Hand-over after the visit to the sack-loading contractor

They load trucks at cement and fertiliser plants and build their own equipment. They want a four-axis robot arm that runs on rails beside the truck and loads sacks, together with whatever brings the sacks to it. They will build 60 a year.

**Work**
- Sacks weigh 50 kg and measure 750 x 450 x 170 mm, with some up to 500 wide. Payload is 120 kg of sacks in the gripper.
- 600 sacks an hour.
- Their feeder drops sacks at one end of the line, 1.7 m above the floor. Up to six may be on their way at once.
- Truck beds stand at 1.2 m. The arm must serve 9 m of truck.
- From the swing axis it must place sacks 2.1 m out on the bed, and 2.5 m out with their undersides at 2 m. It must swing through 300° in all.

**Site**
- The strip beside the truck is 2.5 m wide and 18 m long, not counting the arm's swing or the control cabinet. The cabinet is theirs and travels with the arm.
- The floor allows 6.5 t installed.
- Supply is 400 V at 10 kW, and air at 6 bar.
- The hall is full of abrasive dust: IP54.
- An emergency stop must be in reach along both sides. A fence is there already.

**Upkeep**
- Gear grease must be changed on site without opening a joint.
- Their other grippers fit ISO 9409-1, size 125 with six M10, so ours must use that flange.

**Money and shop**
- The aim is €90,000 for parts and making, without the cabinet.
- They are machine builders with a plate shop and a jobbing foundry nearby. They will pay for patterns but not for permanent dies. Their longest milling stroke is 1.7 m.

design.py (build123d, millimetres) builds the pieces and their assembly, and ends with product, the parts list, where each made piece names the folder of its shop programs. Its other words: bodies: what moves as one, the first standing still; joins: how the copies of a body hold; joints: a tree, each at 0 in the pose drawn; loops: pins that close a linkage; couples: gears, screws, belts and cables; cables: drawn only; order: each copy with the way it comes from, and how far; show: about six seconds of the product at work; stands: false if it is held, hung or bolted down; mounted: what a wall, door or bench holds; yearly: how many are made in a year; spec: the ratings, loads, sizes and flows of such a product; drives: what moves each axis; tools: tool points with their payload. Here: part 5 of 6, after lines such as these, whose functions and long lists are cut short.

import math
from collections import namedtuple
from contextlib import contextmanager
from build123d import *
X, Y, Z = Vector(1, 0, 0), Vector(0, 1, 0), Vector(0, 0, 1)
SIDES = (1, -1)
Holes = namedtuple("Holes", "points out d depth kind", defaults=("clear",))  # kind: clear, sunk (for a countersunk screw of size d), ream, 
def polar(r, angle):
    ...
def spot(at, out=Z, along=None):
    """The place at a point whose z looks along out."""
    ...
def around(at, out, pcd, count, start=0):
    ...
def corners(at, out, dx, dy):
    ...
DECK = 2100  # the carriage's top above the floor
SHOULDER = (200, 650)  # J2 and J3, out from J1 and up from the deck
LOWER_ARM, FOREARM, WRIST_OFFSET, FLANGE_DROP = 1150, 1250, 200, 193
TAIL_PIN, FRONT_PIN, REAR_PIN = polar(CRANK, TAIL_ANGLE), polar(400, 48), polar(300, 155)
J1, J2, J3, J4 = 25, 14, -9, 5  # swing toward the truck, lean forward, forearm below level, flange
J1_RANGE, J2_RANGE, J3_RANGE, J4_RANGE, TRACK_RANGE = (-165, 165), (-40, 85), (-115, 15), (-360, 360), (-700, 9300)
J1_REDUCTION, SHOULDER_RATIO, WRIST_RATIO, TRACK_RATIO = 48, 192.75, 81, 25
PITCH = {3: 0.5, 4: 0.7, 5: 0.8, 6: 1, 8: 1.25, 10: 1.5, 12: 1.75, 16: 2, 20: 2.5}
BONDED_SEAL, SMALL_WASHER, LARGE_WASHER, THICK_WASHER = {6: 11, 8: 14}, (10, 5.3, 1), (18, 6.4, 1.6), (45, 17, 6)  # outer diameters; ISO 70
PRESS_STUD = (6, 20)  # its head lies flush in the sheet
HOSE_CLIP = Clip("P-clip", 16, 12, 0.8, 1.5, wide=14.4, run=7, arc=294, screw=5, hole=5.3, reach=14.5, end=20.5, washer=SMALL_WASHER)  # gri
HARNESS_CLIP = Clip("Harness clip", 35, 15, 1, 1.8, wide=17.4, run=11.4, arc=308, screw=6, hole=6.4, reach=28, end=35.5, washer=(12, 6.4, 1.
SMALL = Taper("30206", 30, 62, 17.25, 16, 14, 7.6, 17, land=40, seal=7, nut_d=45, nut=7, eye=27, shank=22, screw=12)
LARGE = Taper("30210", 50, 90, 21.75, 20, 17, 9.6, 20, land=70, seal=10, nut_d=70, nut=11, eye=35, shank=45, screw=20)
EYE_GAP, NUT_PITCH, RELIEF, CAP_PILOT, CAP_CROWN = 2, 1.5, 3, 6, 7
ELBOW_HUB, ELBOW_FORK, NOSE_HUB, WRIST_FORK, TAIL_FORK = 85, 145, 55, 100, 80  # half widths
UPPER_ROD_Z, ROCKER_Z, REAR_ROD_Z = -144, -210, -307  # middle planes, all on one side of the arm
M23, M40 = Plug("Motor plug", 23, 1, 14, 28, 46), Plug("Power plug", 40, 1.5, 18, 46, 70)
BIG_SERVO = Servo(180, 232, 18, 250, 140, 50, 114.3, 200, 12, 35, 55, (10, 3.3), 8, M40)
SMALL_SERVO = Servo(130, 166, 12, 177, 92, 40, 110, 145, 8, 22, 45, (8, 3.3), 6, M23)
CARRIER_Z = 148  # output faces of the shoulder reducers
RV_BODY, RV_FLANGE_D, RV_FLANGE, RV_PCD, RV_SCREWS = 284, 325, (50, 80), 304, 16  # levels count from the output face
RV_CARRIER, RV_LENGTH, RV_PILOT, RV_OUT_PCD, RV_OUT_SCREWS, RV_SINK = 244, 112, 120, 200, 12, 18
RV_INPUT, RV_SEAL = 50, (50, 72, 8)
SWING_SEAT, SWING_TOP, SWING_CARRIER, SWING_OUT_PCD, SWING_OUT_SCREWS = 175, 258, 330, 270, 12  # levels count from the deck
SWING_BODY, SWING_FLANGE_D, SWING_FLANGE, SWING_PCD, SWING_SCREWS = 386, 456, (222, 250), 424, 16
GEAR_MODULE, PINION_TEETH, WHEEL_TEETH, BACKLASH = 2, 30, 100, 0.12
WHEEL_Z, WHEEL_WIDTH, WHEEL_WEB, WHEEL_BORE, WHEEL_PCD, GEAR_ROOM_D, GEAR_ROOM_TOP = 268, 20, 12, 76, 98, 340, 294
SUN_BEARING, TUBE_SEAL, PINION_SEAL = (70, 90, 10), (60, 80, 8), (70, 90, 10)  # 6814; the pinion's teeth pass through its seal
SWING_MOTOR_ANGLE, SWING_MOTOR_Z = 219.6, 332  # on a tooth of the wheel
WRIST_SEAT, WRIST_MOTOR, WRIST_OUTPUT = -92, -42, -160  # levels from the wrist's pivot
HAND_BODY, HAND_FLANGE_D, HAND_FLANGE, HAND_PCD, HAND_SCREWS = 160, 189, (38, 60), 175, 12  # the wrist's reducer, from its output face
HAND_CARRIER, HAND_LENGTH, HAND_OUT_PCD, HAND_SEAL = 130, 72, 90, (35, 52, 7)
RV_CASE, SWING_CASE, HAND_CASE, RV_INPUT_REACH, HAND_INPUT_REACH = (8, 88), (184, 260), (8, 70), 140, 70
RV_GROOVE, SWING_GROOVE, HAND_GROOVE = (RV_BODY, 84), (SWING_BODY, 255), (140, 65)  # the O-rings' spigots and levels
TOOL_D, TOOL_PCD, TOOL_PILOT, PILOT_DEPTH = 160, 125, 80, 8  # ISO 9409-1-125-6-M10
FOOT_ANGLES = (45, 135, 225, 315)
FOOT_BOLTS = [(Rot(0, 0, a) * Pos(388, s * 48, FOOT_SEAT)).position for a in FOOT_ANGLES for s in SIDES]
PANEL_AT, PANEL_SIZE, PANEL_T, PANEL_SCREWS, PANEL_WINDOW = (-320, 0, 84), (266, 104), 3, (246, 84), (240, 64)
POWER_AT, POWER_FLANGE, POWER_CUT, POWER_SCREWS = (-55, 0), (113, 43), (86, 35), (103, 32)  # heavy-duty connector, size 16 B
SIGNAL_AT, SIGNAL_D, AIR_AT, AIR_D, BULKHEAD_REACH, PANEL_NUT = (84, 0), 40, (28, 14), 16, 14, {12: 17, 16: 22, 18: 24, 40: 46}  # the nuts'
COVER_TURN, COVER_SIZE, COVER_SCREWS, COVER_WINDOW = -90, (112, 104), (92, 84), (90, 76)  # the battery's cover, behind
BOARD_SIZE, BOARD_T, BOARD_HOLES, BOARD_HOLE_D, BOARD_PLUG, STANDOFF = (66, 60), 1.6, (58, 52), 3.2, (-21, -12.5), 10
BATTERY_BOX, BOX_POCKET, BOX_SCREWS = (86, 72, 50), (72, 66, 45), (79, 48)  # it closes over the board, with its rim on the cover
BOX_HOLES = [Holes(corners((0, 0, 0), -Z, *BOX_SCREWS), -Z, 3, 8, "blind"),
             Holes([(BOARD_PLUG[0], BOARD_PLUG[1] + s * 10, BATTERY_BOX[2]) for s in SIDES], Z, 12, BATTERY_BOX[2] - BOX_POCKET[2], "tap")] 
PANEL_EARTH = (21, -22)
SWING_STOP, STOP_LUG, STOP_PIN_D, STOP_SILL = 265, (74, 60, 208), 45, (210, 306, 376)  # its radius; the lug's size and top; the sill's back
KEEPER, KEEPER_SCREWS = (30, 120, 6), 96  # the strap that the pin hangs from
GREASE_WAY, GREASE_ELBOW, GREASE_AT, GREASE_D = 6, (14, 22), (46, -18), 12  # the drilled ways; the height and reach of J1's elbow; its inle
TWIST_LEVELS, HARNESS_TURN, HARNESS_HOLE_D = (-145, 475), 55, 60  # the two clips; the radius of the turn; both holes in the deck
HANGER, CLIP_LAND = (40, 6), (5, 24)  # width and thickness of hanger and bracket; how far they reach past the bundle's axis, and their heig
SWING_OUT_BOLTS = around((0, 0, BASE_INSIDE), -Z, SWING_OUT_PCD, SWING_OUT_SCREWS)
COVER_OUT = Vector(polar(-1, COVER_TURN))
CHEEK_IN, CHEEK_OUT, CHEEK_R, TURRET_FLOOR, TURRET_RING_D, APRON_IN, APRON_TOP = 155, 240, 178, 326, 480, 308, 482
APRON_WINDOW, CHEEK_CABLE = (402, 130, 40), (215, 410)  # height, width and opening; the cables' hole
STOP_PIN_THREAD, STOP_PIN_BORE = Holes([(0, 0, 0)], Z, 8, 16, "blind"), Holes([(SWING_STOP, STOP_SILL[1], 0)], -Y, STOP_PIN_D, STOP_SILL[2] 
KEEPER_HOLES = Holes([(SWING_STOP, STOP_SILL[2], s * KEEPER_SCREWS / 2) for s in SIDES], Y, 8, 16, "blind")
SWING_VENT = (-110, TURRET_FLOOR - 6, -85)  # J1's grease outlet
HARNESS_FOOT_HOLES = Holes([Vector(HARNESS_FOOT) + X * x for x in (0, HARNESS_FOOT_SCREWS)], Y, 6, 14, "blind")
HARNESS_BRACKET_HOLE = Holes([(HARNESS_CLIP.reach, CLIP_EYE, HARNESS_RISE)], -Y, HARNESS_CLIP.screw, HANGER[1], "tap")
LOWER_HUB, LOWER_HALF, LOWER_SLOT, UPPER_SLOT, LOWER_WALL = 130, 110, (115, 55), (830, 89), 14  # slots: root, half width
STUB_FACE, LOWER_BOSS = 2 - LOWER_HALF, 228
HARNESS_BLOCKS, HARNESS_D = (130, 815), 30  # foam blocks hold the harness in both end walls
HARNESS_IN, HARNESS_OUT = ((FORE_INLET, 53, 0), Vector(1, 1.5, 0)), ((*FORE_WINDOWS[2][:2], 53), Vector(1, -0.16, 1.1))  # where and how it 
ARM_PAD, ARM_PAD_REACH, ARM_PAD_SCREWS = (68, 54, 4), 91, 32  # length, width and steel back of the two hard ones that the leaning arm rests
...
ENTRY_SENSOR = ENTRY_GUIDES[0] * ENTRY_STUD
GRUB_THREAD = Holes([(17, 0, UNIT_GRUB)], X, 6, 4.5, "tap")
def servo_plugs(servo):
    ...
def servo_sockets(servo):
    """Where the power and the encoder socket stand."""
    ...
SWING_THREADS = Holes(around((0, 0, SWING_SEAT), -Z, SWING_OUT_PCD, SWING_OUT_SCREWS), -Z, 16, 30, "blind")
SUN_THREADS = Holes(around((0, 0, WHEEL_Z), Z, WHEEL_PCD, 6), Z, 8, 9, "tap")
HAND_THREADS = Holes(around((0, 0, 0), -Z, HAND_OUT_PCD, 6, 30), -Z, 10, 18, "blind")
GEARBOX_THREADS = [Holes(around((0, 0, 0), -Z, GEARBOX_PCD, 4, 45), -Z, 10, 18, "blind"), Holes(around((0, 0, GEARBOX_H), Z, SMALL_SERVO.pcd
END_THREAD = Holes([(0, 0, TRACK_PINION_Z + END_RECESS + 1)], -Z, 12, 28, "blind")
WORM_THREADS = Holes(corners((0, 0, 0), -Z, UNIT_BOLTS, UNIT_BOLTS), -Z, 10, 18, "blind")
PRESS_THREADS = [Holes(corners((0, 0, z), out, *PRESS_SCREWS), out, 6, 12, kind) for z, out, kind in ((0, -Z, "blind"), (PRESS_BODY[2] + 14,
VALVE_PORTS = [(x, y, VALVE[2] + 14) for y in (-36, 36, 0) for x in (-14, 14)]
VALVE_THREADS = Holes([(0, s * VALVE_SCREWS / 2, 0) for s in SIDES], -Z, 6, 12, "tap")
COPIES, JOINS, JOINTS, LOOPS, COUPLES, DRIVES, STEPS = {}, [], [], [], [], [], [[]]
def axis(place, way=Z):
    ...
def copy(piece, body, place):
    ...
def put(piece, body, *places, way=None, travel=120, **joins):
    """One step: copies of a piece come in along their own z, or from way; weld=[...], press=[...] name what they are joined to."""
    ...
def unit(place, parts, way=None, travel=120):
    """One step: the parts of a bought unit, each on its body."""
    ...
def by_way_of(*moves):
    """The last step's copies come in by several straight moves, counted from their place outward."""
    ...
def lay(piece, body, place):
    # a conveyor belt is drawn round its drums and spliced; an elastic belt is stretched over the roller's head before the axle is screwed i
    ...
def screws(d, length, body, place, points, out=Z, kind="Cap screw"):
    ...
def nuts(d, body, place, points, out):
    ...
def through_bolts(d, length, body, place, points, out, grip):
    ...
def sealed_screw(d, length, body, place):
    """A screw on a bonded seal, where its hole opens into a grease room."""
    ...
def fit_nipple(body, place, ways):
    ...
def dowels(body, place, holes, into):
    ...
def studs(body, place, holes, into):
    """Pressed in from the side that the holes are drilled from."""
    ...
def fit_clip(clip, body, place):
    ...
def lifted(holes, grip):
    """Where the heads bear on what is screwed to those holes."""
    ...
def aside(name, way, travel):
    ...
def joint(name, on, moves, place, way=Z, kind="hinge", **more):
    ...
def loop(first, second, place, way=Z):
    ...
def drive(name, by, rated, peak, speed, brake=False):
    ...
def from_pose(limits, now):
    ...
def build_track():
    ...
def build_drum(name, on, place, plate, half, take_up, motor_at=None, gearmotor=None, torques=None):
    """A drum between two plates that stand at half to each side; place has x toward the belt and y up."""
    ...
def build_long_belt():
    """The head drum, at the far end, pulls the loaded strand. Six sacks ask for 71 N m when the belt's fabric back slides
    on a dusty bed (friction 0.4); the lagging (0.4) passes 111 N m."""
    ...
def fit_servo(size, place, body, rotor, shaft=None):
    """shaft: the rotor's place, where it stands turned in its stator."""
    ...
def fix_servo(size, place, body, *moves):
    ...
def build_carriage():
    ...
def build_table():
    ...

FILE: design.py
def build_ramp():
    body, nose, level = "carriage", RAMP * Pos(*RAMP_NOSE, -NOSE_LENGTH / 2), BED_TOP - RAMP_SCREW_DROP
    with aside("ramp", -Y, 1700):
        put("Ramp bed", body, RAMP * spot((0, BED_TOP, 0), -Y))
        shell = build_drum("ramp drum", body, RAMP, "Ramp side", NOSE_LENGTH / 2, 90, RAMP_MOTOR, "Drum", (58, 120))
        roller, _ = unit(nose, {"Nose roller": "nose roller", "Nose axle": body}, axis(RAMP, X))
        for s in SIDES:
            out = s * (RAMP_X + GUIDE_BRACKET[1])
            put("Guide bracket", body, *[RAMP * spot((x, GUIDE_BRACKET_LEVELS[0], out), -Z * s, Y) for x in GUIDE_BRACKETS], way=axis(RAMP, Z * s))
            through_bolts(6, 20, body, RAMP, [(x, level, out) for x in RAMP_BED_SCREWS[:-1]], Z * s, GUIDE_BRACKET[1] + RAMP_T + BED_T)
            through_bolts(6, 16, body, RAMP, [(RAMP_BED_SCREWS[-1], level, s * RAMP_X)], Z * s, RAMP_T + BED_T)
            screws(8, 20, body, RAMP, [(*RAMP_NOSE, s * RAMP_X)], Z * s)
        band = lay("Ramp belt", body, RAMP)
        for k, s in enumerate(SIDES, 1):
            guide = RAMP * spot((0, GUIDE_LEVEL, s * GUIDE_Z), Z * s)
            with aside(f"ramp guide {k}", -axis(guide), 60):
                studs(body, guide, GUIDE_HOLES, put("Ramp guide", body, guide))
            nuts(6, body, guide, [(x, 0, BED_T + GUIDE_BRACKET[1]) for x in GUIDE_BRACKETS], Z)
    with aside("entry guide", X, 120):
        studs(body, ENTRY_GUIDES[0], ENTRY_STUD_HOLE, put("Entry guide", body, ENTRY_GUIDES[0]))
        put("Sack sensor", body, ENTRY_SENSOR)
        put("Large washer", body, ENTRY_SENSOR * Pos(0, 0, 2), travel=20)
        nuts(6, body, ENTRY_SENSOR, [(0, 0, 2 + LARGE_WASHER[2])], Z)
    put("Far entry guide", body, ENTRY_GUIDES[1])
    for s in SIDES:
        screws(8, 80, body, LINE, [(s * FRAME_OUT, *RAMP_BOLTS[0]), *[(s * (FRAME_OUT + ENTRY_GUIDE[1]), y, FRAME_Z) for y in ENTRY_BOLT_YS]], X * s)
        nuts(8, body, LINE, [(s * RAMP_X, ENTRY_BOLT_YS[-1], FRAME_Z)], -X * s)
        for bolts, down, along in ((RAMP_BOLTS[:1], 120, -100), (RAMP_BOLTS[1:], 60, 600)):
            nuts(8, body, LINE, [(s * (RAMP_X - RAMP_T), y, z) for y, z in bolts], -X * s)
            by_way_of(-X * s * 15, -Z * down, Y * along, X * s * 700)
    joint("nose roller", body, "nose roller", nose)
    COUPLES.append({"follows": "nose roller", "drive": "ramp drum", "between": [roller, shell], "belt": band})


def build_swing():
    """The turret lies upside down while its reducer and the base go on."""
    with aside("base and turret", Z, 300):
        turret = put("Turret", "turret", CHEEKS)
        put("Seal 60x80x8", "turret", TURRET * spot((0, 0, SWING_FLANGE[1] + 63), -Z), press=turret)
        outer, inner = unit(TURRET * Pos(0, 0, GEAR_ROOM_TOP), {"Bearing 6814 outer": "turret", "Bearing 6814 inner": "centre gear"}, -Z)
        with aside("swing reducer", -Z, 150):
            case, sun = parts = unit(TURRET, {"Swing reducer case": "turret", "Swing reducer sun": "centre gear"})
            parts.append(copy("Swing reducer carrier", "carriage", BASE))
            put("O ring 382x2", "turret", TURRET * Pos(0, 0, SWING_GROOVE[1]))
            wheel, = put("Centre gear", "centre gear", TURRET * Pos(0, 0, WHEEL_Z))
            screws(8, 20, "centre gear", TURRET * Pos(0, 0, WHEEL_Z), WHEEL_HOLES.points)
        screws(12, 50, "turret", CHEEKS, *lifted(TURRET_HOLES[0], SWING_FLANGE[1] - SWING_FLANGE[0]))
        with aside("base", -Z, 150):
            base = put("Base", "carriage", BASE)
            put("Seal 60x80x8", "carriage", BASE * Pos(0, 0, SWING_SEAT - TUBE_SEAL[2]), press=base)
            put("Grease elbow", "carriage", GREASE_FEED, travel=30)
        screws(16, 55, "carriage", BASE, SWING_OUT_BOLTS, -Z)
        put("Cable tube", "carriage", BASE, way=-Z, travel=350)
        screws(6, 20, "carriage", BASE, *lifted(CABLE_TUBE_HOLES, 0))
    JOINS.extend([[outer, turret[0], "press"], [inner, sun, "press"]])
    for k, angle in enumerate(FOOT_ANGLES):
        screws(20, 55, "carriage", BASE, FOOT_BOLTS[2 * k:2 * k + 2], kind="Bolt")
        by_way_of(Z * 60, Vector(polar(600, angle)))
    put("Seal 70x90x10", "turret", SWING_SERVO * spot((0, 0, PINION_SEAL[2] - SEAL_DEPTH), -Z), way=Z, press=turret)
    with aside("swing motor", Z, 600):
        motor = fit_servo(BIG_SERVO, SWING_SERVO, "turret", "J1 rotor", SWING_SHAFT)
        on_shaft = SWING_SHAFT * Pos(0, 0, PINION_Z - SWING_MOTOR_Z)
        with aside("swing pinion", -Z, 120):
            pinion, = put("Swing pinion", "J1 rotor", on_shaft)
            put("Seal ring", "J1 rotor", on_shaft, travel=30, press=[pinion])
        put("Set screw", "J1 rotor", on_shaft * spot((0, BIG_SERVO.shaft / 2 + 8, PINION_SCREW), Y), travel=20)
        put("Pinion cap", "J1 rotor", on_shaft, way=-Z, travel=20, press=[pinion])
    fix_servo(BIG_SERVO, SWING_SERVO, "turret")
    sill = CHEEKS * spot((SWING_STOP, STOP_SILL[2], 0), Y)
    with aside("stop pin", Z, 700):
        put("Stop pin", "turret", sill)
        put("Stop pin keeper", "turret", sill)
        screws(8, 20, "turret", sill, *lifted(STOP_PIN_THREAD, KEEPER[2]))
    screws(8, 20, "turret", CHEEKS, *lifted(KEEPER_HOLES, KEEPER[2]))
    sealed_screw(8, 12, "turret", CHEEKS * spot(SWING_VENT, Y))
    put("Harness bracket", "turret", HARNESS_BRACKET, travel=600)
    screws(6, 16, "turret", CHEEKS, *lifted(HARNESS_FOOT_HOLES, HANGER[1]))
    fit_clip(HARNESS_CLIP, "turret", HARNESS_BRACKET * spot(HARNESS_BRACKET_HOLE.points[0], -Y, -X))
    for s in SIDES:
        put("Cheek grommet", "turret", CHEEKS * spot((*CHEEK_CABLE, s * (CHEEK_OUT - 2)), Z * s), travel=30, press=turret)
    for piece, holes in (("Swing pad", TOE_PAD), ("Stop pad", HEEL_PADS)):
        put(piece, "turret", *[CHEEKS * spot(p, holes.out, Z) for p in holes.points], travel=30)
    put("Arm pad", "turret", *[CHEEKS * pad for pad in ARM_PADS], travel=30)
    screws(6, 16, "turret", CHEEKS, *lifted(ARM_PAD_HOLES, ARM_PAD[2]))
    with aside("connector panel", -X, 120):
        put("Connector panel", "carriage", PANEL)
        put("Power socket", "carriage", PANEL * Pos(*POWER_AT, PANEL_T))
        through_bolts(4, 16, "carriage", PANEL, corners((*POWER_AT, PANEL_T + 4), Z, *POWER_SCREWS), Z, PANEL_T + 4)
        for piece, at in (("Harness socket", SIGNAL_AT), ("Air inlet", AIR_AT), ("Grease inlet", GREASE_AT)):
            put(piece, "carriage", PANEL * Pos(*at, PANEL_T))
            put(piece + " nut", "carriage", PANEL * spot(at, -Z, Y))
        put("Grease nipple", "carriage", PANEL * Pos(*GREASE_AT, PANEL_T + 8))
        screws(6, 12, "carriage", PANEL, [(*PANEL_EARTH, PANEL_T)])
        put("Earth terminal M6", "carriage", BASE_EARTH, travel=20)
        nuts(6, "carriage", BASE_EARTH, [(0, 0, 1)], Z)
    screws(6, 12, "carriage", PANEL, corners((0, 0, PANEL_T), Z, *PANEL_SCREWS))
    with aside("battery cover", COVER_OUT, 120):
        put("Battery cover", "carriage", COVER)
        posts = corners((0, 0, 0), Z, *BOARD_HOLES)
        put("Standoff", "carriage", *[COVER * spot(p, -Z) for p in posts])
        screws(3, 8, "carriage", COVER, [p + Z * PANEL_T for p in posts])
        put("Battery board", "carriage", BOARD)
        screws(3, 6, "carriage", BOARD, corners((0, 0, BOARD_T), Z, *BOARD_HOLES))
        put("Battery box", "carriage", BOARD_BOX)
        screws(3, 8, "carriage", COVER, corners((0, 0, PANEL_T), Z, *BOX_SCREWS))
        put("Cable gland", "carriage", *[BOARD_BOX * Pos(p) for p in BOX_HOLES[1].points], travel=30)
    screws(6, 12, "carriage", COVER, corners((0, 0, PANEL_T), Z, *COVER_SCREWS))
    joint("J1", "carriage", "turret", TURRET * Pos(0, 0, SWING_FLANGE[0]), range=from_pose(J1_RANGE, J1))
    joint("centre gear", "turret", "centre gear", TURRET * Pos(0, 0, GEAR_ROOM_TOP))
    COUPLES.append({"follows": "centre gear", "drive": "J1", "ratio": -J1_REDUCTION, "between": [sun, parts[2]], "unit": True})
    COUPLES.append({"follows": "J1 rotor", "drive": "centre gear", "ratio": -WHEEL_TEETH / PINION_TEETH, "between": [pinion, wheel]})
    drive("J1", motor, 3100, 7800, 100, True)  # both limited by the reducer

def build_shoulder():
    put("Rod stud", "turret", eye_of(LEVEL_STUD, CHEEKS))
    fix_stud(LEVEL_STUD, CHEEKS, "turret")
    with aside("lower arm and crank", Z, 500):
        arm = put("Lower arm", "lower arm", ON_LOWER)
        fit_nipple("lower arm", ON_LOWER, LOWER_GREASE)
        for x, way in zip(HARNESS_BLOCKS, (-X, X)):
            put("Harness block", "lower arm", ON_LOWER * Pos(x - HARNESS_BLOCKS[0], 0), way=axis(ON_LOWER, way), travel=50, press=arm)
        put("Stop pad", "lower arm", *[ON_LOWER * spot(p, ROD_PADS.out, Z) for p in ROD_PADS.points], travel=30)
        with aside("crank", axis(CHEEKS, -Z), 150):
            stub, = put("Crank stub", "crank", ON_CRANK, press=put("Crank", "crank", ON_CRANK))
            fit_nipple("crank", ON_CRANK, CRANK_GREASE)
            _, inner = unit(ON_LOWER * Pos(0, 0, STUB_FACE), {"Bearing 6214 outer": "lower arm", "Bearing 6214 inner": "crank"})
    JOINS.append([inner, stub, "press"])
    for s, name, body, link in ((1, "J2", "lower arm", ON_LOWER), (-1, "J3", "crank", ON_CRANK)):
        side, output = AT_SHOULDER * spot((0, 0, 0), Z * s, X * s), link * spot((0, 0, s * CARRIER_Z), Z * s)
        with aside(name + " reducer", axis(side), 200):
            parts = unit(side * Pos(0, 0, CARRIER_Z), {"Shoulder reducer case": "turret"})
            parts.append(copy("Shoulder reducer carrier", body, output))
            put("O ring 280x2", "turret", side * Pos(0, 0, CARRIER_Z + RV_GROOVE[1]))
        screws(16, 120, body, output, around((0, 0, RV_LENGTH - RV_SINK), Z, RV_OUT_PCD, RV_OUT_SCREWS))
        cover, servo = side * Pos(0, 0, PEDESTAL_Z), side * Pos(0, 0, MOTOR_Z)
        pedestal = put("Motor pedestal", "turret", cover)
        screws(12, 70, "turret", cover, around((0, 0, PEDESTAL_RIM), Z, RV_PCD, RV_SCREWS, 180 / RV_SCREWS))
        put("Grease plug", "turret", *[cover * Pos(at) for at in PEDESTAL_PLUGS], travel=20)  # flush, for the rear levelling rod passes over them
        put("Seal 50x72x8", "turret", servo * spot((0, 0, RV_SEAL[2] - SEAL_DEPTH), -Z), way=axis(side), press=pedestal)
        with aside(name + " motor", axis(side), 200):
            motor = fit_servo(BIG_SERVO, servo, "turret", name + " rotor")
            gear, = put("Shoulder input gear", name + " rotor", servo, way=-axis(side))
            sealed_screw(8, 100, name + " rotor", servo * spot((0, 0, -RV_INPUT_REACH), -Z))
        fix_servo(BIG_SERVO, servo, "turret")
        COUPLES.append({"follows": name + " rotor", "drive": name, "ratio": -SHOULDER_RATIO, "between": [gear, parts[1]], "unit": True})
        drive(name, motor, 5700, 12000, 93, True)  # 35 N m at 85 %, up to the motor's rated 1500 rpm, which is 8 rpm at the reducer
    # the controller keeps the crank within CRANK_LAG, short of the pads on the lower arm, and the gripper off the carriage, the table and the track
    joint("J2", "turret", "lower arm", AT_SHOULDER, -Z, range=from_pose(J2_RANGE, J2))
    joint("J3", "turret", "crank", AT_SHOULDER, range=from_pose(J3_RANGE, J3), after={"J2": 65.5 - J2})


def fit_bearings(size, place, half, link, hub, pin):
    """Two taper roller bearings back to back in the eye of link."""
    for s in SIDES:
        cup, _ = unit(place * spot((0, 0, s * (cone_back(size, half) - size.width)), Z * s), {f"Cup {size.name}": hub, f"Cone {size.name}": pin})
        JOINS.append([cup, link[0], "press"])


def fit_seal(size, place, half, link, hub, s):
    put(f"Seal {size.land}x{size.od}x{size.seal}", hub, place * spot((0, 0, s * half), -Z * s), way=axis(place, Z * s), press=link)


def close_eye(size, place, half, link, hub, pin):
    put(f"Locknut M{size.bore}", pin, place * Pos(0, 0, cone_back(size, half)), travel=40)
    put("Large cap" if size is LARGE else "Small cap", hub, place * spot((0, 0, half), -Z), way=axis(place), travel=40, press=link)


def eye_of(stud, bracket):
    return bracket * spot(stud.at, stud.out) * Pos(0, 0, stud.size.eye + EYE_GAP)


def fit_eye(size, place, link, hub, pin):
    fit_bearings(size, place, size.eye, link, hub, pin)
    fit_seal(size, place, size.eye, link, hub, -1)


def fit_stud(stud, bracket, link, hub, pin):
    """A stud in the eye of a rod; the rod then goes onto its brackets."""
    size, place = stud.size, eye_of(stud, bracket)
    fit_eye(size, place, link, hub, pin)
    put("Crank stud" if size is LARGE else "Rod stud", pin, place, way=-axis(place))
    close_eye(size, place, size.eye, link, hub, pin)


def fix_stud(stud, bracket, body):
    screws(stud.size.screw, stud.screw, body, bracket, *lifted(stud_hole(stud), 0))


def fit_hub(place, half, link, hub, pin):
    fit_bearings(LARGE, place, half, link, hub, pin)
    for s in SIDES:
        fit_seal(LARGE, place, half, link, hub, s)


def fit_pin(pin, sleeve, place, hub, fork, link, body):
    put(pin, body, place, way=-axis(place), travel=2 * fork + 30)
    screws(8, 25, body, place, *lifted(pin_holes(fork), 0))
    put(sleeve, body, place * Pos(0, 0, cone_back(LARGE, hub)))
    close_eye(LARGE, place, fork, link, body, body)


def press_cones():
    """Each cone is a light press fit on the pin that it lies in line with."""
    pins = {f"{piece}-{k}": place.position for piece in ("Rod stud", "Crank stud", "Elbow shaft", "Tail pin", "Wrist pin") for k, (_, place) in enumerate(COPIES[piece], 1)}
    for piece in (f"Cone {size.name}" for size in (SMALL, LARGE)):
        for k, (_, cone) in enumerate(COPIES[piece], 1):
            JOINS.append([f"{piece}-{k}", min(pins, key=lambda pin: (pins[pin] - cone.position).cross(axis(cone)).length), "press"])


def build_wrist():
    with aside("wrist", axis(AT_WRIST, X), 200):
        put("Wrist housing", "wrist", AT_WRIST)
        flange = put("Wrist motor flange", "wrist", HAND, way=-Z)
        put("Grease plug", "wrist", HAND * spot(MOTOR_FLANGE_HOLES[2].points[0], -Y), travel=40)
        put("Seal 35x52x7", "wrist", WRIST_SERVO * spot((0, 0, HAND_SEAL[2] - 18), -Z), way=Z, press=flange)
        with aside("wrist reducer", -Z, 100):
            parts = unit(HAND * Pos(0, 0, WRIST_OUTPUT), {"Wrist reducer case": "wrist"})
            parts.append(copy("Wrist reducer carrier", "gripper", TOOL * Pos(0, 0, TOOL_T)))
            put("O ring 136x2", "wrist", HAND * Pos(0, 0, WRIST_OUTPUT + HAND_GROOVE[1]))
        screws(8, 45, "wrist", HAND, around((0, 0, WRIST_OUTPUT + HAND_FLANGE[0]), -Z, HAND_PCD, HAND_SCREWS, 15), -Z)
        with aside("J4 motor", Z, 450):
            motor = fit_servo(SMALL_SERVO, WRIST_SERVO, "wrist", "J4 rotor")
            gear, = put("Wrist input gear", "J4 rotor", WRIST_SERVO, way=-Z)
            sealed_screw(6, 40, "J4 rotor", WRIST_SERVO * spot((0, 0, -HAND_INPUT_REACH), -Z))
        fix_servo(SMALL_SERVO, WRIST_SERVO, "wrist")
        with aside("tool flange", -Z, 120):
            tool = put("Tool flange", "gripper", TOOL)
            fit_nipple("gripper", TOOL, TOOL_GREASE)
            for holes in TOOL_HOLES[2:]:
                dowels("gripper", TOOL, holes, tool)
        screws(10, 30, "gripper", TOOL, *lifted(TOOL_HOLES[0], 0))
        fit_clip(HOSE_CLIP, "wrist", CLIPS[0])
    fit_pin("Wrist pin", "Pin sleeve", AT_WRIST, NOSE_HUB, WRIST_FORK, ["Wrist housing-1"], "wrist")
    joint("wrist", "forearm", "wrist", AT_WRIST)
    joint("J4", "wrist", "gripper", TOOL, range=from_pose(J4_RANGE, J4))
    COUPLES.append({"follows": "J4 rotor", "drive": "J4", "ratio": WRIST_RATIO, "between": [gear, parts[1]], "unit": True})
    drive("J4", motor, 780, 1950, 220, True)


def build_linkage():
    left, tail, rocker = axis(CHEEKS), ON_FORE * Pos(TAIL_PIN), AT_ELBOW * Pos(0, 0, ROCKER_Z)
    crank_pin = AT_SHOULDER * LIFT * Pos(TAIL_PIN) * LIFT.inverse()
    with aside("drive rod", left, 60):
        rod = put("Drive rod", "drive rod", crank_pin * LEAN)
        fit_stud(CRANK_STUD, ON_CRANK, rod, "drive rod", "crank")
        fit_hub(tail, LARGE.eye, rod, "drive rod", "forearm")
    fix_stud(CRANK_STUD, ON_CRANK, "crank")
    with aside("forearm", Z, 400):
        arm = put("Forearm", "forearm", ON_FORE)
        for piece, way in (("Inlet block", -Y), ("Outlet block", Z)):
            put(piece, "forearm", ON_FORE, way=axis(ON_FORE, way), travel=40, press=arm)
        fit_hub(ON_FORE, ELBOW_HUB, arm, "forearm", "lower arm")
        fit_hub(AT_WRIST, NOSE_HUB, arm, "forearm", "wrist")
    fit_pin("Elbow shaft", "Elbow sleeve", ON_LOWER * Pos(LOWER_ARM, 0), ELBOW_HUB, ELBOW_FORK, ["Lower arm-1"], "lower arm")
    fit_pin("Tail pin", "Pin sleeve", tail, LARGE.eye, TAIL_FORK, arm, "forearm")
    build_wrist()
    with aside("upper levelling rod", -left, 100):
        rod = put("Upper levelling rod", "upper rod", AT_ELBOW * Pos(*FRONT_PIN, UPPER_ROD_Z) * LIFT)
        fit_stud(FRONT_STUD, rocker, rod, "upper rod", "rocker")
        fit_stud(POST_STUD, AT_WRIST, rod, "upper rod", "wrist")
    fix_stud(POST_STUD, AT_WRIST, "wrist")
    hub = rocker * spot((0, 0, 0), -Z)
    with aside("rocker", -left, 150):
        plate = put("Rocker", "rocker", rocker)
        fit_eye(LARGE, hub, plate, "rocker", "lower arm")
    close_eye(LARGE, hub, LARGE.eye, plate, "rocker", "lower arm")
    fix_stud(FRONT_STUD, rocker, "rocker")
    with aside("rear levelling rod", -left, 100):
        rod = put("Rear levelling rod", "rear rod", AT_SHOULDER * Pos(*REAR_PIN, REAR_ROD_Z) * LEAN)
        fit_eye(SMALL, eye_of(LEVEL_STUD, CHEEKS), rod, "rear rod", "turret")
        fit_stud(REAR_STUD, rocker, rod, "rear rod", "rocker")
    close_eye(SMALL, eye_of(LEVEL_STUD, CHEEKS), SMALL.eye, rod, "rear rod", "turret")
    fix_stud(REAR_STUD, rocker, "rocker")
    press_cones()
    joint("elbow", "lower arm", "forearm", AT_ELBOW)
    joint("crank pin", "crank", "drive rod", crank_pin)
    loop("drive rod", "forearm", tail)
    joint("rocker", "lower arm", "rocker", rocker)
    joint("rear rod", "turret", "rear rod", AT_SHOULDER * Pos(*REAR_PIN, REAR_ROD_Z))
    loop("rear rod", "rocker", AT_ELBOW * Pos(*REAR_PIN, REAR_ROD_Z))
    joint("upper rod", "rocker", "upper rod", AT_ELBOW * Pos(*FRONT_PIN, UPPER_ROD_Z))
    loop("upper rod", "wrist", AT_WRIST * Pos(*FRONT_PIN, UPPER_ROD_Z))


def cylinder_place(jaw):
    return jaw * spot((LEVER_X, *CYLINDER_PIVOT), (Vector(0, *LEVER_PIN) - Vector(0, *CYLINDER_PIVOT)).normalized())


def fit_bush(body, place, eye, into):
    put("Pivot bush", body, place * Pos(eye.points[0][:2]), travel=20, press=into)


def build_jaw(k, jaw):
    body, row, barrel, rod = "gripper", f"fingers {k}", f"cylinder {k}", f"piston {k}"
    hinge, on_edge = jaw * Pos(0, 0, -SHAFT_OUT), spot((LEVER_X - LEVER_T / 2, 0, 0), X, -Z)
    swung, cylinder = hinge * Rot(JAW_SWING, 0, 0), cylinder_place(jaw)
    with aside(f"jaw {k}", -Z, 200):
        put("Side plate", body, jaw)
        with aside(f"cylinder bracket {k}", -axis(jaw), 120):
            fit_bush(body, jaw * on_edge, BRACKET_HOLES[1], put("Cylinder bracket", body, jaw * on_edge))
        screws(5, 16, body, jaw, JAW_HOLES[1].points, kind="Sunk screw")
        put("Bearing block", body, *[hinge * spot((x, 0, 0), -Z) for x in JAW_BLOCKS])
        with aside(row, -axis(jaw), 100):
            shaft = put("Finger shaft", row, swung)
            on_lever = swung * Rot(-LEVER_ANGLE, 0, 0) * on_edge
            lever = put("Finger lever", row, on_lever, travel=400, weld=shaft)
            put("Finger", row, *[swung * Pos(x, 0, 0) for x in FINGER_XS], way=axis(swung, -Y), weld=shaft)
            put("Dowel 4x32", row, *[swung * spot((x, -16, 0), Y) for x, _, _ in SHAFT_PINS], press=shaft)
            fit_bush(row, on_lever, LEVER_HOLES, lever)
        put("Bearing block", body, *[hinge * Pos(x, 0, 0) for x in JAW_BLOCKS], way=-axis(jaw))
        screws(6, 55, body, jaw, JAW_HOLES[0].points, kind="Sunk screw")  # flush on the sack's side
        outside = [Vector(x, y, -2 * SHAFT_OUT) for x, y, _ in JAW_HOLES[0].points]
        put("Large washer", body, *[jaw * spot(p, -Z) for p in outside], travel=20)
        nuts(6, body, jaw, [p - Z * LARGE_WASHER[2] for p in outside], -Z)
        parts = unit(cylinder, {"Finger cylinder barrel": barrel, "Finger cylinder rod": rod}, -axis(jaw))
        for on, z in ((barrel, 0), (rod, CYLINDER_SHUT)):
            put("Shoulder screw", on, cylinder * spot((CLEVIS / 2, 0, z), X), travel=40)
    screws(8, 16, body, jaw, [(s * CROSSBAR_X, JAW_HEIGHT - JAW_T, JAW_SCREW) for s in SIDES], -Y)
    by_way_of(-Z * 600)
    joint(row, body, row, hinge, -X, range=[0, JAW_SWING])
    joint(barrel, body, barrel, cylinder, X)
    joint(rod, barrel, rod, cylinder, Z, "slide", range=[0, CYLINDER_STROKE])
    loop(rod, row, cylinder * Pos(0, 0, CYLINDER_SHUT), X)
    drive(row, parts, 105, 120, 150)  # when shut; half a sack at 1.5 g and half the press plate's force ask for 87 N m


def build_gripper():
    body = "gripper"
    with aside("column", -Z, 120):
        dowels(body, TOOL, COLUMN_HOLES[3], put("Gripper column", body, TOOL))
    screws(10, 25, body, TOOL, around((0, 0, -COLUMN_FLANGE), -Z, TOOL_PCD, 6), -Z)
    crossbars = [s * SACK_X + t * CROSSBAR_X for s in SIDES for t in SIDES]
    on_top = [Vector(x, s * SPINE_Y, SPINE_TOP) for x in HEAD_SCREWS for s in SIDES]
    at_bars = [Vector(x, s * SPINE_Y, CROSSBAR_TOP) for x in crossbars for s in SIDES]
    at_bridges = [p for s in SIDES for p in corners((s * SACK_X, 0, SPINE_TOP), Z, BRIDGE_SCREWS, 2 * SPINE_Y)]
    at_shelves = corners((0, 0, CROSSBAR_TOP), Z, 2 * (SACK_X + VALVE_X), 2 * SPINE_Y)
    with aside("gripper frame", -Z, 200):
        spines = put("Gripper spine", body, *[TOOL * spot((-SPINE / 2, s * SPINE_Y, SPINE_TOP - PROFILE[1] / 2), X) for s in SIDES])
        put("Slot nut", body, *[TOOL * Pos(p) for p in on_top + at_bridges], *[TOOL * spot(p, -Z) for p in at_bars + at_shelves], way=axis(TOOL, X), travel=SPINE)
        for s in SIDES:
            for spine, t in zip(spines, SIDES):
                put("Spine cap", body, TOOL * spot((s * SPINE / 2, t * SPINE_Y, SPINE_TOP - PROFILE[1] / 2), X * s), travel=20, press=[spine])
        put("Head plate", body, TOOL * Pos(0, 0, SPINE_TOP))
        screws(8, 20, body, TOOL, [p + Z * HEAD_PLATE[2] for p in on_top])
        fit_clip(HOSE_CLIP, body, CLIPS[1])
        put("Gripper crossbar", body, *[TOOL * spot((x, CROSSBAR / 2, CROSSBAR_TOP - PROFILE[1] / 2), -Y) for x in crossbars], way=-Z)
        put("Clamp plate", body, *[TOOL * spot(p - Z * PROFILE[1], -Z) for p in at_bars])
        screws(8, 100, body, TOOL, [p - Z * (PROFILE[1] + CLAMP_PLATE[2]) for p in at_bars], -Z)
        for s in SIDES:
            put("Slot nut", body, *[TOOL * spot((x, s * (JAW_Y - JAW_SCREW), JAW_TOP), -Z, Y) for x in crossbars], way=axis(TOOL, Y * s))
        for k, bridge in enumerate(BRIDGES, 1):
            press, top, shelf = f"press {k}", bridge * Pos(0, 0, BRIDGE[2] + PROFILE[1]), bridge * Pos(VALVE_X, 0, 0)
            under = top * spot((0, 0, 0), -Z)
            with aside(f"valves {k}", -Z, 200):
                put("Valve shelf", body, shelf)
                put("Valve terminal", body, shelf * Pos(0, 0, BRIDGE[2]))
                screws(6, 16, body, shelf, *lifted(VALVE_THREADS, 0))
            with aside(press, Z, 250):
                put("Bridge plate", body, top)
                parts = unit(under, {"Press cylinder body": body, "Press cylinder slide": press})
                screws(6, 16, body, under, *lifted(PRESS_THREADS[0], BRIDGE[2]))
            put("Press plate", press, top * Pos(0, 0, -PRESS_BODY[2] - 14 - PRESS_PLATE[3]), way=-Z)
            screws(6, 12, press, under, *lifted(PRESS_THREADS[1], PRESS_PLATE[3]))
            joint(press, body, press, under, Z, "slide", range=[0, PRESS_STROKE])
            drive(press, parts, 140, 185, 300)  # lifting and pressing
        screws(8, 16, body, TOOL, [p + Z * BRIDGE[2] for p in at_bridges])
        screws(8, 16, body, TOOL, [p - Z * BRIDGE[2] for p in at_shelves], -Z)
    screws(10, 30, body, TOOL, *lifted(COLUMN_HOLES[2], HEAD_PLATE[2]))
    for k, jaw in enumerate(JAWS, 1):
        build_jaw(k, jaw)


for build in (build_track, build_long_belt, build_carriage, build_table, build_ramp, build_swing, build_shoulder, build_linkage, build_gripper):
    build()


# ================================================================ cables and hoses
CABLES = []
Wire = namedtuple("Wire", "d finish")
POWER, ENCODER, SIGNAL, MAINS, LEAD, SUPPLY, CHAIN = (Wire(d, "black rubber") for d in (12, 8, 6, 9, 3, 16, CHAIN_END[2]))
AIR, HOSE, CORD = (Wire(d, "#d3162f plastic") for d in (10, 8, 4))
EARTH, GREASE = Wire(4, "#6f9a1f plastic"), Wire(6, "white plastic")
BUNDLE_LAY = 8.6  # the circle that the arm's four leads lie on side by side
# Where each lead lies in J1's bundle (radius, angle): a motor's power and encoder cable; the gripper's cable and hose
TUBE_LAY = {"J1": ((12, 153), (14, 108)), "J2": ((12, 330), (12.5, 281)), "J3": ((12, 30), (14, 75)), "J4": ((2.5, 241), (14, 245)), "gripper": ((7, 100), (13, 206))}
ARM_CABLE, ARM_HOSE = "torsion-rated PUR robot cable, +-360 degrees a metre", "torsion-rated PU robot air hose, +-360 degrees a metre"


def via(body, place, *marks):
    """Stations of a cable on a body: (point, heading) in the coordinates of place."""
    return [[body, (place * Pos(point)).position, axis(place, Vector(heading).normalized())] for point, heading in marks]


def run(wire, *legs, **more):
    CABLES.append({"d": wire.d, "finish": wire.finish, **more, "through": sum(legs, [])})


def strand(stations, side, off=BUNDLE_LAY):
    """One cable of a bundle, which keeps to one side of the bundle's middle."""
    laid = []
    for body, point, heading in stations:
        side = (side - heading * side.dot(heading)).normalized()
        laid.append([body, point + side * off, heading])
    return laid


def plug(body, place, servo, k):
    return via(body, place * servo_sockets(servo)[k], ((0, 0, 4 + servo_plugs(servo)[k].length), -Z))


def up_the_tube(socket, lay, spread=1):
    """From the back of the panel down through the deck, round the hanger's clips, and up through the hollow J1 reducer to the turret's clip."""
    # between the last two clips each lead is greased, left untied, and laid in untwisted at J1's zero with 3 of slack; it is drawn straight
    (x, y), (low, high), rim = polar(*lay), TWIST_LEVELS, HARNESS_CLIP.wide / 2
    turn, fixed = HARNESS_TURN + y, BASE * Pos(-HARNESS_TURN, -x)
    return [*via("carriage", PANEL * Pos(*socket, PANEL_T - BULKHEAD_REACH), ((-x * spread, y * spread, 0), -Z)),
            *via("carriage", fixed, ((-2 * HARNESS_TURN, 0, PANEL_AT[2] - y), X), ((-turn, 0, PANEL_AT[2] - HARNESS_TURN), -Z), ((-turn, 0, low - rim), -Z),
                 ((0, 0, low - rim - turn), X), ((turn, 0, low - rim), Z), ((turn, 0, low + rim), Z)),
            *via("turret", TURRET, ((x, y, high - rim), Z), ((x, y, high + rim), Z))]


def wire_arm():
    for k, (wire, socket) in enumerate(((POWER, POWER_AT), (ENCODER, SIGNAL_AT))):
        level = SWING_MOTOR_Z + servo_sockets(BIG_SERVO)[k].position.Z
        run(wire, up_the_tube(socket, TUBE_LAY["J1"][k]),
            via("turret", TURRET, ((-52 + 16 * k, 34 + 4 * k, 534 - 10 * k), (-1, 0.7, 0)), ((-150 + 20 * k, 120 - 20 * k, level + 12 - 10 * k), (-1, 0.4, -0.2))),
            plug("turret", SWING_SERVO, BIG_SERVO, k), bought=ARM_CABLE)
        for s, motor in zip(SIDES, ("J2", "J3")):
            x, y = CHEEK_CABLE[0] + 6 - 13 * k, CHEEK_CABLE[1]
            run(wire, up_the_tube(socket, TUBE_LAY[motor][k]),
                via("turret", CHEEKS, ((60 - 6 * k, 534, s * (9 + 11 * k)), (1, 0, s * 0.1)), ((110 - 6 * k, 480, s * (20 + 11 * k)), (0, -1, s * 0.2)), ((165 - 8 * k, 408, s * (60 + 9 * k)), (1, 0, s * 0.8)),
                    ((x, y, s * (CHEEK_IN - 12)), Z * s), ((x, y, s * (CHEEK_OUT + 8)), Z * s), ((SHOULDER[0], y - 20 - 26 * k, s * (MOTOR_Z + 40 + 10 * k)), Z * s)),
                plug("turret", AT_SHOULDER * spot((0, 0, s * MOTOR_Z), Z * s, X * s), BIG_SERVO, k), bought=ARM_CABLE)
    # a loose turn in the lower arm's fork: 640 lie between the foam blocks, of which the stretched elbow takes 570
    turn = [((900, -20, 48), (6, 4, 7)), ((936, 46, 38), (3, 5, -8)), ((966, 45, -48), (3, -6, -7)), ((1015, -25, -55), (6, -6, 5)), ((1085, -75, -8), (7, -6, 3))]
    trunk = [*via("turret", CHEEKS, ((30, 560, 0), (1, 1.2, 0))), *via("lower arm", ON_LOWER, ((40, 0, 0), X), ((UPPER_SLOT[0], 0, 0), X), *turn),
             *via("forearm", ON_FORE, HARNESS_IN, ((310, 116, 0), X), ((780, 70, -10), (1, -0.18, 0)), HARNESS_OUT, ((1030, 60, 125), (1, 0.3, 0.2)))]
    sides = [axis(CHEEKS, Vector(polar(1, a)[0], 0, polar(1, a)[1])) for a in (45, 135, 225, 315)]
    for k, (wire, socket) in enumerate(((POWER, POWER_AT), (ENCODER, SIGNAL_AT))):
        height = WRIST_MOTOR + servo_sockets(SMALL_SERVO)[k].position.Z
        run(wire, up_the_tube(socket, TUBE_LAY["J4"][k]), strand(trunk, sides[k]), via("wrist", AT_WRIST, ((WRIST_OFFSET - 45, height, 160), X)),
            plug("wrist", WRIST_SERVO, SMALL_SERVO, k), bought=ARM_CABLE)
    end, level = SACK_X + VALVE_X - VALVE[0] / 2, CROSSBAR_TOP + 26
    # a free loop beside the column: 800 lie between the clips, of which a whole turn of J4 either way takes 620
    eye = (HOSE_CLIP.reach, 0, HOSE_CLIP.d / 2 + HOSE_CLIP.liner + HOSE_CLIP.t)
    sweep = [((*polar(r, angle), z), (*polar(way, angle + 90), fall)) for r, angle, z, way, fall in
             ((122, 265, -10, 1, -0.8), (108, 330, -42, 1, 0), (105, 30, -44, 1, 0), (108, 53, -81, 0, -1), (108, 30, -118, -1, 0), (102, 330, -118, -1, 0), (76, 280, -120, -1, 0))]
    slack = [*via("wrist", AT_WRIST, ((190, 160, 110), (1, 0, 0.3)), ((270, 70, 160), -Y), ((205, -2, 135), (-1, -0.3, -0.4))), *via("wrist", CLIPS[0], (eye, -Y)),
             *via("wrist", TOOL, *sweep[:2]), *via("gripper", TOOL, *sweep[2:]), *via("gripper", CLIPS[1], (eye, Y))]
    feeds = [up_the_tube(SIGNAL_AT, TUBE_LAY["gripper"][0]), up_the_tube(AIR_AT, TUBE_LAY["gripper"][1], 0)]
    for wire, s, feed, side, kind in zip((SIGNAL, AIR), SIDES, feeds, sides[2:], (ARM_CABLE, ARM_HOSE)):
        run(wire, feed, strand(trunk, side), strand(slack, axis(CHEEKS, Z * s), (HOSE_CLIP.d - wire.d) / 2),
            via("gripper", TOOL, ((55 - end, -8 * s - 30, SPINE_TOP - 12), (-1, 0, -1.5)), ((-end, -8 * s - 24, level), -X)), bought=kind)
        run(wire, via("gripper", TOOL, *[((t * end, 8 * s + 24, level), -X) for t in SIDES]))
    run(GREASE, via("carriage", PANEL, ((*GREASE_AT, PANEL_T - BULKHEAD_REACH), -Z)), via("carriage", GREASE_FEED, ((GREASE_ELBOW[1], 0, GREASE_ELBOW[0]), -X)))
    board = [[*via("carriage", BOARD, ((BOARD_PLUG[0], BOARD_PLUG[1] + shift, BOARD_T + 7), Z)), *via("carriage", BOARD_BOX * Pos(gland), ((0, 0, -7), Z), ((0, 0, 19), Z))]
             for shift, gland in zip((2, -10), BOX_HOLES[1].points)]
    run(LEAD, board[0], via("carriage", PANEL * Pos(SIGNAL_AT), ((60, 0, -120), (-1, 0, 1)), ((16, 0, PANEL_T - BULKHEAD_REACH), Z)))
    socket = TRACK_MOTOR * servo_sockets(SMALL_SERVO)[1] * Pos(6, 0, 4 + M23.length)
    run(LEAD, board[1], via("carriage", LINE * Pos(*DECK_LEAD, DECK), ((0, 0, 4), -Z), ((0, 0, -DECK_T), -Z), ((-120, -20, -130), -X)),
        via("carriage", LINE, ((-TUNNEL[0], -150, DECK - 150), (-1, -0.6, -0.3))), via("carriage", socket, ((0, 30, 30), -Y), ((0, 0, 0), -Z)))


def pipe_gripper():
    for bridge, jaws in zip(BRIDGES, (JAWS[:2], JAWS[2:])):
        ports = iter(via("gripper", bridge * Pos(VALVE_X, 0, BRIDGE[2]), *[(p, Z) for p in VALVE_PORTS]))
        for s, jaw in zip((-1, 1), jaws):
            barrel, tip = f"cylinder {JAWS.index(jaw) + 1}", CYLINDER_D / 2 + 16
            for k, z in enumerate(CYLINDER_PORTS):
                run(HOSE, [next(ports)], via("gripper", bridge, ((VALVE_X + 70 * k, s * 140, 205 + 45 * k), Y * s)),
                    via(barrel, cylinder_place(jaw), ((tip + 32 + 14 * k, 20, z - 36 - 14 * k), Z), ((tip, 0, z), -X)))
            run(LEAD, via("gripper", bridge, ((VALVE_X + 20, s * (VALVE[1] / 2 - 1), VALVE[2]), Y * s), ((VALVE_X + 45, s * 130, 150), (0.5 + s * 0.5, s, 0.3))),
                via(barrel, cylinder_place(jaw), ((tip + 10, -18, 30), Z), ((CYLINDER_D / 2 - 1 + REED[1], 0, REED_AT[0]), -X)))
        run(LEAD, via("gripper", bridge, ((VALVE_X + VALVE[0] / 2, -40, 32), X), ((-16, -44, 54), (1, 0, 0.4)), ((0, -PRESS_BODY[1] / 2 - REED[1], BRIDGE[2] + PROFILE[1] - REED_AT[1]), Y)))
        for k, depth in enumerate(PRESS_PORTS):
            tip, z = PRESS_BODY[0] / 2 + 16, BRIDGE[2] + PROFILE[1] - depth
            run(HOSE, [next(ports)], via("gripper", bridge, ((10 * k, 20 * k - 10, 185), X), ((tip + 36 + 14 * k, 0, z + 40), -Z), ((tip, 0, z), -X)))

def wire_carriage():
    body, (w, h, deep) = "carriage", (v / 2 for v in TERMINAL_BOX)
    for k, wire in enumerate((POWER, ENCODER)):
        run(wire, via(body, TERMINALS, ((70 - 30 * k, -h, deep + 20), -Y)),
            via(body, CABLE_ENTRY, ((0, 15 * k - 6, 1.5), -Z)),
            via(body, LINE * Pos(0, 0, GEARBOX_Z + 20 * k), ((DRIVE_X - 60, -215, 215 + 14 * k), (1, 0, 0.6))), plug(body, TRACK_MOTOR, SMALL_SERVO, k))
    run(SIGNAL, via(body, TERMINALS, ((88, -h, 36), -Y)), via(body, CABLE_ENTRY, ((10, 3, 1.5), -Z)), via(body, LINE * Pos(-LIMIT_X, 0, WALL_Z), ((16, -90, 130), (0, 1, -0.3))),
        via(body, LIMIT, ((0, 0, LIMIT_TIP + LIMIT_SWITCH[1]), -Z)))
    run(SIGNAL, via(body, TERMINALS, ((-w, 40, 14), -X)), via(body, LINE * Pos(0, PORTAL_Y, DECK - 60), ((-PORTAL_X - 14, -20, 0), Y), ((20 - PORTAL_X, 14, 0), X), ((STOP_AT[0] - 80, 8, 0), X)),
        via(body, STOP_STATION, ((0, STOP_BOX[1] / 2, 20), -Y)))

    def along_frame(k):
        return [*via(body, TERMINALS, ((w, 20 * k - 50, 30), X)),
                *via(body, LINE * Pos(0, 0, FRAME_Z + 42 + 12 * k), ((-PORTAL_X - 30, -PORTAL_Y, 40), -Y), ((-FRAME_OUT - 14, -700, 0), -Y))]

    for k, y in enumerate(ROLLER_YS[::ROLLERS // 2]):
        run(MAINS, along_frame(k), via(body, LINE * Pos(0, y, FRAME_Z + 42 + 12 * k), ((-FRAME_OUT - 14, 270, 0), -Y), ((-FRAME_X + 40, 200, 20), (1, 0, 0.3))),
            via(body, LINE * Pos(-ROLLER_LENGTH / 2, y, GEARMOTOR_Z), ((235, 104, 0), -Y)))

    def across_frame(k):
        """Round the last posts to the near side."""
        return [*along_frame(k), *via(body, LINE * Pos(0, POST_YS[2], FRAME_Z + 42 + 12 * k), ((-FRAME_OUT - 14, -20, 0), -Y), ((20 - FRAME_X, -80, 0), X), ((FRAME_X - 40, -80, 0), X))]

    run(MAINS, across_frame(2), via(body, RAMP_MOTOR, ((-78, 40, 150), -Y), ((0, -140, 150), X), ((80, -150, 155), X), ((121, -WORM_CENTRES - 36, 160), Y)))
    run(SIGNAL, across_frame(5), via(body, LINE * Pos(FRAME_OUT, 0, FRAME_Z + 34), ((6, RAMP_POST_Y + 100, 0), -Y), ((12, ENTRY_Y, 0), -Y), ((12, ENTRY_BOLT_YS[-1] - 40, -18), -Y)),
        via(body, ENTRY_SENSOR, ((-56, 140, 8), -Y), ((-40, 2, 22), (1, -0.4, 0)), ((0, 32, 16), Y)))
    for k, (sensor, roller) in enumerate(zip(SENSORS, SENSOR_ROLLERS), 3):
        run(SIGNAL, along_frame(k), via(body, LINE * Pos(0, ROLLER_YS[roller], 0), ((-FRAME_OUT - 14, 50, FRAME_Z + 42 + 12 * k), -Y), ((40 - FRAME_X, 0, TABLE_Z - 80), (1, 0, 0.6)),
                                        ((TABLE_X - 20, 0, TABLE_Z - 20), X), ((TABLE_X + 16, 0, TABLE_Z + 16), Z)), via(body, sensor, ((0, 32, 16), Y)))


def wire_track():
    half, (_, height, deep) = CHAIN_END[2] / 2, (v / 2 for v in TERMINAL_BOX)
    bend = LINE * Pos(TROUGH_X, TRACK_RANGE[0] / 2 - CABINET_ARM_Y - CHAIN_SPARE, CHAIN_FLOOR + half + CHAIN_BEND)
    run(CHAIN, via("frame", CHAIN_ENDS[0], ((0, -CHAIN_END[1] / 2, half), -Y)), via("carriage", bend, ((0, 0, -CHAIN_BEND), -Y), ((0, -CHAIN_BEND, 0), Z), ((0, 0, CHAIN_BEND), Y)),
        via("carriage", CHAIN_ENDS[1], ((0, CHAIN_END[1] / 2, half), -Y)))

    def from_chain(k):
        """Out of the fixed end, to whose comb the lines are tied, and down through the trough's floor."""
        x = (-4, 10, 19, -18)[k]
        return [*via("frame", CHAIN_ENDS[0], ((x, -CHAIN_END[1] / 2, half + 2), Y), ((x, CHAIN_END[1] / 2, half + 2), Y)),
                *via("frame", CHAIN_OUTLET, ((x, 0, -1), (0, 1, -1)), ((x, 24, -60), -Z))]

    def to_floor(wire, y):
        return via("frame", LINE * Pos(TROUGH_X - 130, y, 0), ((0, 0, 90), -Z), ((-80, 0, wire.d / 2), -X))

    def along_trestle(k):
        return [*via("frame", TRACK_BOX, ((40 * k - 70, height, 20), Y)),
                *via("frame", LINE * Pos(-TRESTLE_X - 41, 0, TRESTLE_TOP - 15 + 9 * k), ((-16, TRACK_BOX_AT[0] + 200, 0), (0.3, 1, 0)), ((0, TRACK_BOX_AT[0] + 400, 0), Y))]

    for k, wire in enumerate((SUPPLY, MAINS, SIGNAL)):
        run(wire, from_chain(k), via("frame", TRACK_BOX, ((60 - 30 * k, height, deep), -Y)))
    run(AIR, from_chain(3), via("frame", CHAIN_OUTLET, ((-130, 120, -500), -Z)), to_floor(AIR, CHAIN_OUTLET.position.Y + 120))
    run(SUPPLY, via("frame", TRACK_BOX, ((0, 0, 2 * deep), Z), ((0, -80, 2 * deep + 80), -Y)), to_floor(SUPPLY, TRACK_BOX_AT[0]))
    end = BAYS[-1] + TRESTLE_RAIL.length / 2
    run(MAINS, along_trestle(0), via("frame", LINE, ((-TRESTLE_X - 41, end + 300, TRESTLE_TOP - 15), Y)), via("frame", BELT_MOTOR, ((141, -WORM_CENTRES, 196), -Z)))
    near, far = CORD_SWITCHES
    run(SIGNAL, along_trestle(1), via("frame", LINE, ((-TRESTLE_X - 41, end - 300, TRESTLE_TOP - 6), Y), ((-TRESTLE_X - 70, end - 130, TRESTLE_TOP - 30), (-0.2, 1, -0.6))), via("frame", far, ((0, STOP_BOX[1] / 2, 20), -Y)))
    run(SIGNAL, via("frame", far, ((0, -STOP_BOX[1] / 2, 20), -Y)), via("frame", LINE * Pos(0, end + 6, TRESTLE_TIE_Z), ((-TRESTLE_X - 60, 0, 120), -Z), ((60 - TRESTLE_X, 0, 0), X), ((TRESTLE_X - 60, 0, 0), X), ((TRESTLE_X + 60, 0, 120), Z)),
        via("frame", near, ((0, -STOP_BOX[1] / 2, 20), Y)))
    for s in SIDES:  # each cord is tied taut to the first eye
        run(CORD, via("frame", LINE * Pos(s * (TRESTLE_X + TRESTLE_LEG.side / 2 + CORD_OUT), 0, CORD_Z - CORD_DROP), ((0, BAYS[0] + TRESTLE_LEGS[0], 0), Y), ((0, near.position.Y - CORD_REACH, 0), Y)))


def wire_earth():
    """Base, carriage and track each have a screw of their own, with the paint taken off under its terminal."""
    def lug(body, place, d):
        return via(body, place, ((d + 4, 0, 12), Z))

    run(EARTH, lug("carriage", BASE_EARTH, 6), via("carriage", PANEL, ((0, PANEL_EARTH[1] + 6, -36), -X), ((POWER_AT[0] + 36, -8, PANEL_T - BULKHEAD_REACH), Z)))
    run(EARTH, lug("carriage", CARRIAGE_EARTH, 6), via("carriage", TERMINALS, ((10, -TERMINAL_BOX[1] / 2, 45), Y)))
    run(EARTH, lug("frame", TRACK_EARTH, 12), via("frame", Pos(TRACK_EARTH.position.X, TRACK_START - 60), ((0, 0, TRESTLE_RAIL_Z), -Z), ((0, 0, 60), -Z), ((-60, 0, EARTH.d / 2), -X)))


for wiring in (wire_arm, pipe_gripper, wire_carriage, wire_track, wire_earth):
    wiring()


# ================================================================ what each piece is
YELLOW, PALE, RED = "#e39a0b paint", "#c6c8bd paint", "#a8182c paint"
STEEL, IRON, DUCTILE, ALLOY, STAINLESS = "mild steel S235", "cast iron", "ductile iron", "alloy steel 42CrMo4", "stainless steel 304"
MADE = {
    (IRON, YELLOW): "Base, Turret, Motor pedestal",
    (DUCTILE, YELLOW): "Lower arm, Forearm, Crank, Drive rod, Rocker, Rear levelling rod, Upper levelling rod, Wrist housing",
    (ALLOY, "blackened steel"): "Rod stud, Crank stud, Crank stub, Elbow sleeve, Pin sleeve, Seal ring",
    (ALLOY, YELLOW): "Elbow shaft, Wrist pin, Tail pin",
    ("steel C45", YELLOW): "Small cap, Large cap",
    ("structural steel S355", YELLOW): "Stop pin",
    ("steel C45", "blackened steel"): "Cable tube, Wrist motor flange",
    ("steel C45", "zinc steel"): "Tool flange",
    ("case-hardening steel 16MnCr5", "ground steel"): "Swing pinion, Centre gear",
    ("aluminium 6061-T6", "aluminium"): "Gripper column, Head plate, Bridge plate, Valve shelf, Battery box",
    ("aluminium 7075-T6", "aluminium"): "Cylinder bracket",
    ("aluminium 6063-T6", "aluminium"): "Gripper spine, Gripper crossbar",
    ("aluminium 5052-H32", "aluminium"): "Side plate",
    (STAINLESS, "stainless steel"): "Finger, Finger shaft, Finger lever, Press plate, Glide bar",
    ("acetal (POM)", "black plastic"): "Bearing block",
    ("FR4", "green plastic"): "Battery board",
    (STEEL, YELLOW): "Connector panel, Battery cover, Stop pin keeper, Harness bracket, Ramp guide, Entry guide, Far entry guide",
    (STEEL, RED): "Floor plate, Trestle leg, Trestle tie, Trestle rail, Trestle pad, Trestle cross tube, Railing, Railing post, Railing arm, Switch plate",
    (STEEL, "zinc steel"): "Drum shaft, Tail drum shaft, Drum disc, Drum shell, Clamp plate",
    (STEEL, PALE): "Track beam, Joint plate, Rail seat, Rack seat, Track foot, Buffer post, Sleeper, Bed stand, Belt bed, Drum plate, Take up lug, Sole, Drive sole, Front portal, Rear portal, "
                   "Inner wall, Near wall, Far wall, Deck plate, Hatch cover, Frame rail, Outrigger, Side rail, Frame leg, Brace, Shoe, Ramp post, Table post, Table side, Tow bar, Tow plate, "
                   "Frame cross tube, Crush sleeve, Motor shelf, End stop, Ramp bed, Ramp side, Guide bracket, Rack beam, Limit cam, Trough bracket, Chain trough, Cabinet arm, "
                   "Chain bracket, Drive plate, Harness hanger"}
PIECES = {name: {"folder": name.lower().replace(" ", "_"), "material": material, "finish": finish} for (material, finish), names in MADE.items() for name in names.split(", ")}


def thread(male, d, start, end, pitch=None):
    return [{"male": male, "d": d, "pitch": pitch or PITCH[d], "from": start, "to": end}]


def tapped(*patterns):
    return [t for holes in patterns for p in holes.points for t in thread(False, holes.d, Vector(p), Vector(p) - holes.out * holes.depth)]


def buy(name, parts, material="steel"):
    """A unit as sold; parts: {piece: (finish, grams, threads...)}."""
    for piece, (finish, grams, *threads) in parts.items():
        PIECES[piece] = {"bought": name, "material": material, "finish": finish, "grams": grams, "threads": sum(threads, [])}


for title, servo, (power, rated, peak), masses in (("Large", BIG_SERVO, (5.5, 35, 88), (17000, 7500, 3000, 700)), ("Small", SMALL_SERVO, (1.8, 11.5, 29), (6200, 2300, 1200, 300))):
    buy(f"AC servo motor {servo.side} flange, 400 V, {power} kW, {rated} N m at 1500 rpm, {peak} N m peak, 3000 rpm at most, with 24 V spring brake of {2 * rated:g} N m and absolute encoder", {
        f"{title} servo stator": ("black paint", masses[0], *[thread(True, size.thread, (s * Pos(0, 0, 4)).position, (s * Pos(0, 0, 4 + size.reach)).position, size.pitch)
                                                              for s, size in zip(servo_sockets(servo), servo_plugs(servo))]),
        f"{title} servo rotor": ("ground steel", masses[1], thread(False, servo.end_screw, -Z * servo.reach, Z * (19 - servo.reach))),
        f"{title} servo brake": ("zinc steel", masses[2]), f"{title} servo encoder": ("black plastic", masses[3])})
for size, cup, cone, nut in ((SMALL, 80, 150, 45), (LARGE, 180, 370, 150)):
    buy(f"single-row taper roller bearing {size.bore} x {size.od} x {size.width}", {f"Cup {size.name}": ("ground steel", cup), f"Cone {size.name}": ("ground steel", cone)}, "bearing steel 100Cr6")
    buy(f"self-locking shaft nut M{size.bore}x1.5", {f"Locknut M{size.bore}": ("blackened steel", nut, thread(False, size.bore, Z * 0, Z * size.nut, NUT_PITCH))})
for bore, od, width in (RV_SEAL, TUBE_SEAL, HAND_SEAL, *[(size.land, size.od, size.seal) for size in (SMALL, LARGE)]):
    buy(f"rotary shaft seal {bore} x {od} x {width}, type A, nbr", {f"Seal {bore}x{od}x{width}": ("black rubber", od // 2)}, "rubber NBR")
for spigot, _ in (RV_GROOVE, SWING_GROOVE, HAND_GROOVE):
    PIECES[f"O ring {spigot - 4}x2"] = {"bought": f"ORING {spigot - 4}x2"}
for piece in COPIES:
    for kind, standard in (("Cap screw", "ISO4762"), ("Sunk screw", "ISO10642"), ("Washer", "ISO7089"), ("Bolt", "ISO4017"), ("Nut", "ISO4032"), ("Lock nut", "ISO10511"), ("Dowel", "ISO2338")):
        if piece.startswith(kind + " "):
            PIECES[piece] = {"bought": piece.replace(kind, standard)}
for piece in ("Cap screw M12x70", "Cap screw M12x50", "Bolt M20x55"):
    PIECES[piece]["finish"] = YELLOW
PIECES["Set screw"] = {"bought": "ISO4026 M6x8"}
PIECES["Press stud"] = {"bought": "STUD M{}x{}".format(*PRESS_STUD)}
buy("ball bearing 6814, 70 x 90 x 10", {"Bearing 6814 outer": ("ground steel", 60), "Bearing 6814 inner": ("ground steel", 80)}, "bearing steel 100Cr6")
buy("sealed ball bearing 6214-2RS C3, 70 x 125 x 24", {"Bearing 6214 outer": ("ground steel", 480), "Bearing 6214 inner": ("ground steel", 600)}, "bearing steel 100Cr6")
buy("hollow two-stage cycloidal reducer 3136 N m, 7840 N m to start and stop, 48:1, with main bearings", {
    "Swing reducer case": (YELLOW, 30000), "Swing reducer carrier": ("ground steel", 47000, tapped(SWING_THREADS)), "Swing reducer sun": ("ground steel", 1600, tapped(SUN_THREADS))})
buy("two-stage cycloidal reducer 4900 N m at 15 rpm, 5900 N m at 8 rpm, 12250 N m to start and stop, 192.75:1, with main bearings and input gear", {
    "Shoulder reducer case": ("blackened steel", 17000), "Shoulder reducer carrier": (YELLOW, 37000), "Shoulder input gear": ("ground steel", 900)})
buy("two-stage cycloidal reducer 784 N m, 81:1, with main bearings and input gear", {
    "Wrist reducer case": ("bright steel", 4000), "Wrist reducer carrier": ("bright steel", 5600, tapped(HAND_THREADS)), "Wrist input gear": ("ground steel", 240)})
buy("planetary gearbox 120, 25:1, 260 N m, keyed shaft 32, with fill and drain plugs", {
    "Track gearbox case": ("black paint", 6500, tapped(*GEARBOX_THREADS)), "Track gearbox shaft": ("ground steel", 2800, tapped(END_THREAD)), "Track gearbox input": ("ground steel", 600)})
buy("hardened rack and pinion set, module 3, 27 teeth with hub and keyway, 10.5 m in matched lengths", {"Rack": ("blackened steel", 60000), "Track pinion": ("blackened steel", 1400)})
buy("profile rail 35, 14.08 m in matched lengths, with four long flanged carriages", {
    "Rail": ("ground steel", 88000), "Runner block": ("#3d4a44 paint", 2060, tapped(Holes(corners((0, 0, RUNNER[2]), Z, *RUNNER_HOLES), Z, 10, 18)))}, "bearing steel")
buy("square flange ball bearing unit for shaft 25, with grub screw", {"Bearing unit housing": ("#8f989c paint", 745), "Bearing unit ring": ("blackened steel", 86, tapped(GRUB_THREAD))})
buy("worm gear motor 400 V 0.75 kW, 93 rpm, hollow shaft 25, with fill and drain plugs", {"Drum gearmotor case": ("#7f9088 paint", 12500, tapped(WORM_THREADS)), "Drum gearmotor hub": ("bright steel", 1400)})
buy("worm gear motor 400 V 1.5 kW, 93 rpm, hollow shaft 25, with fill and drain plugs", {"Belt gearmotor case": ("#7f9088 paint", 21000, tapped(WORM_THREADS)), "Belt gearmotor hub": ("bright steel", 1400)})
buy("band of grooved drum lagging 550 x 4 with bonding layer, nbr", {"Drum lagging": ("black rubber", 820)}, "rubber NBR")
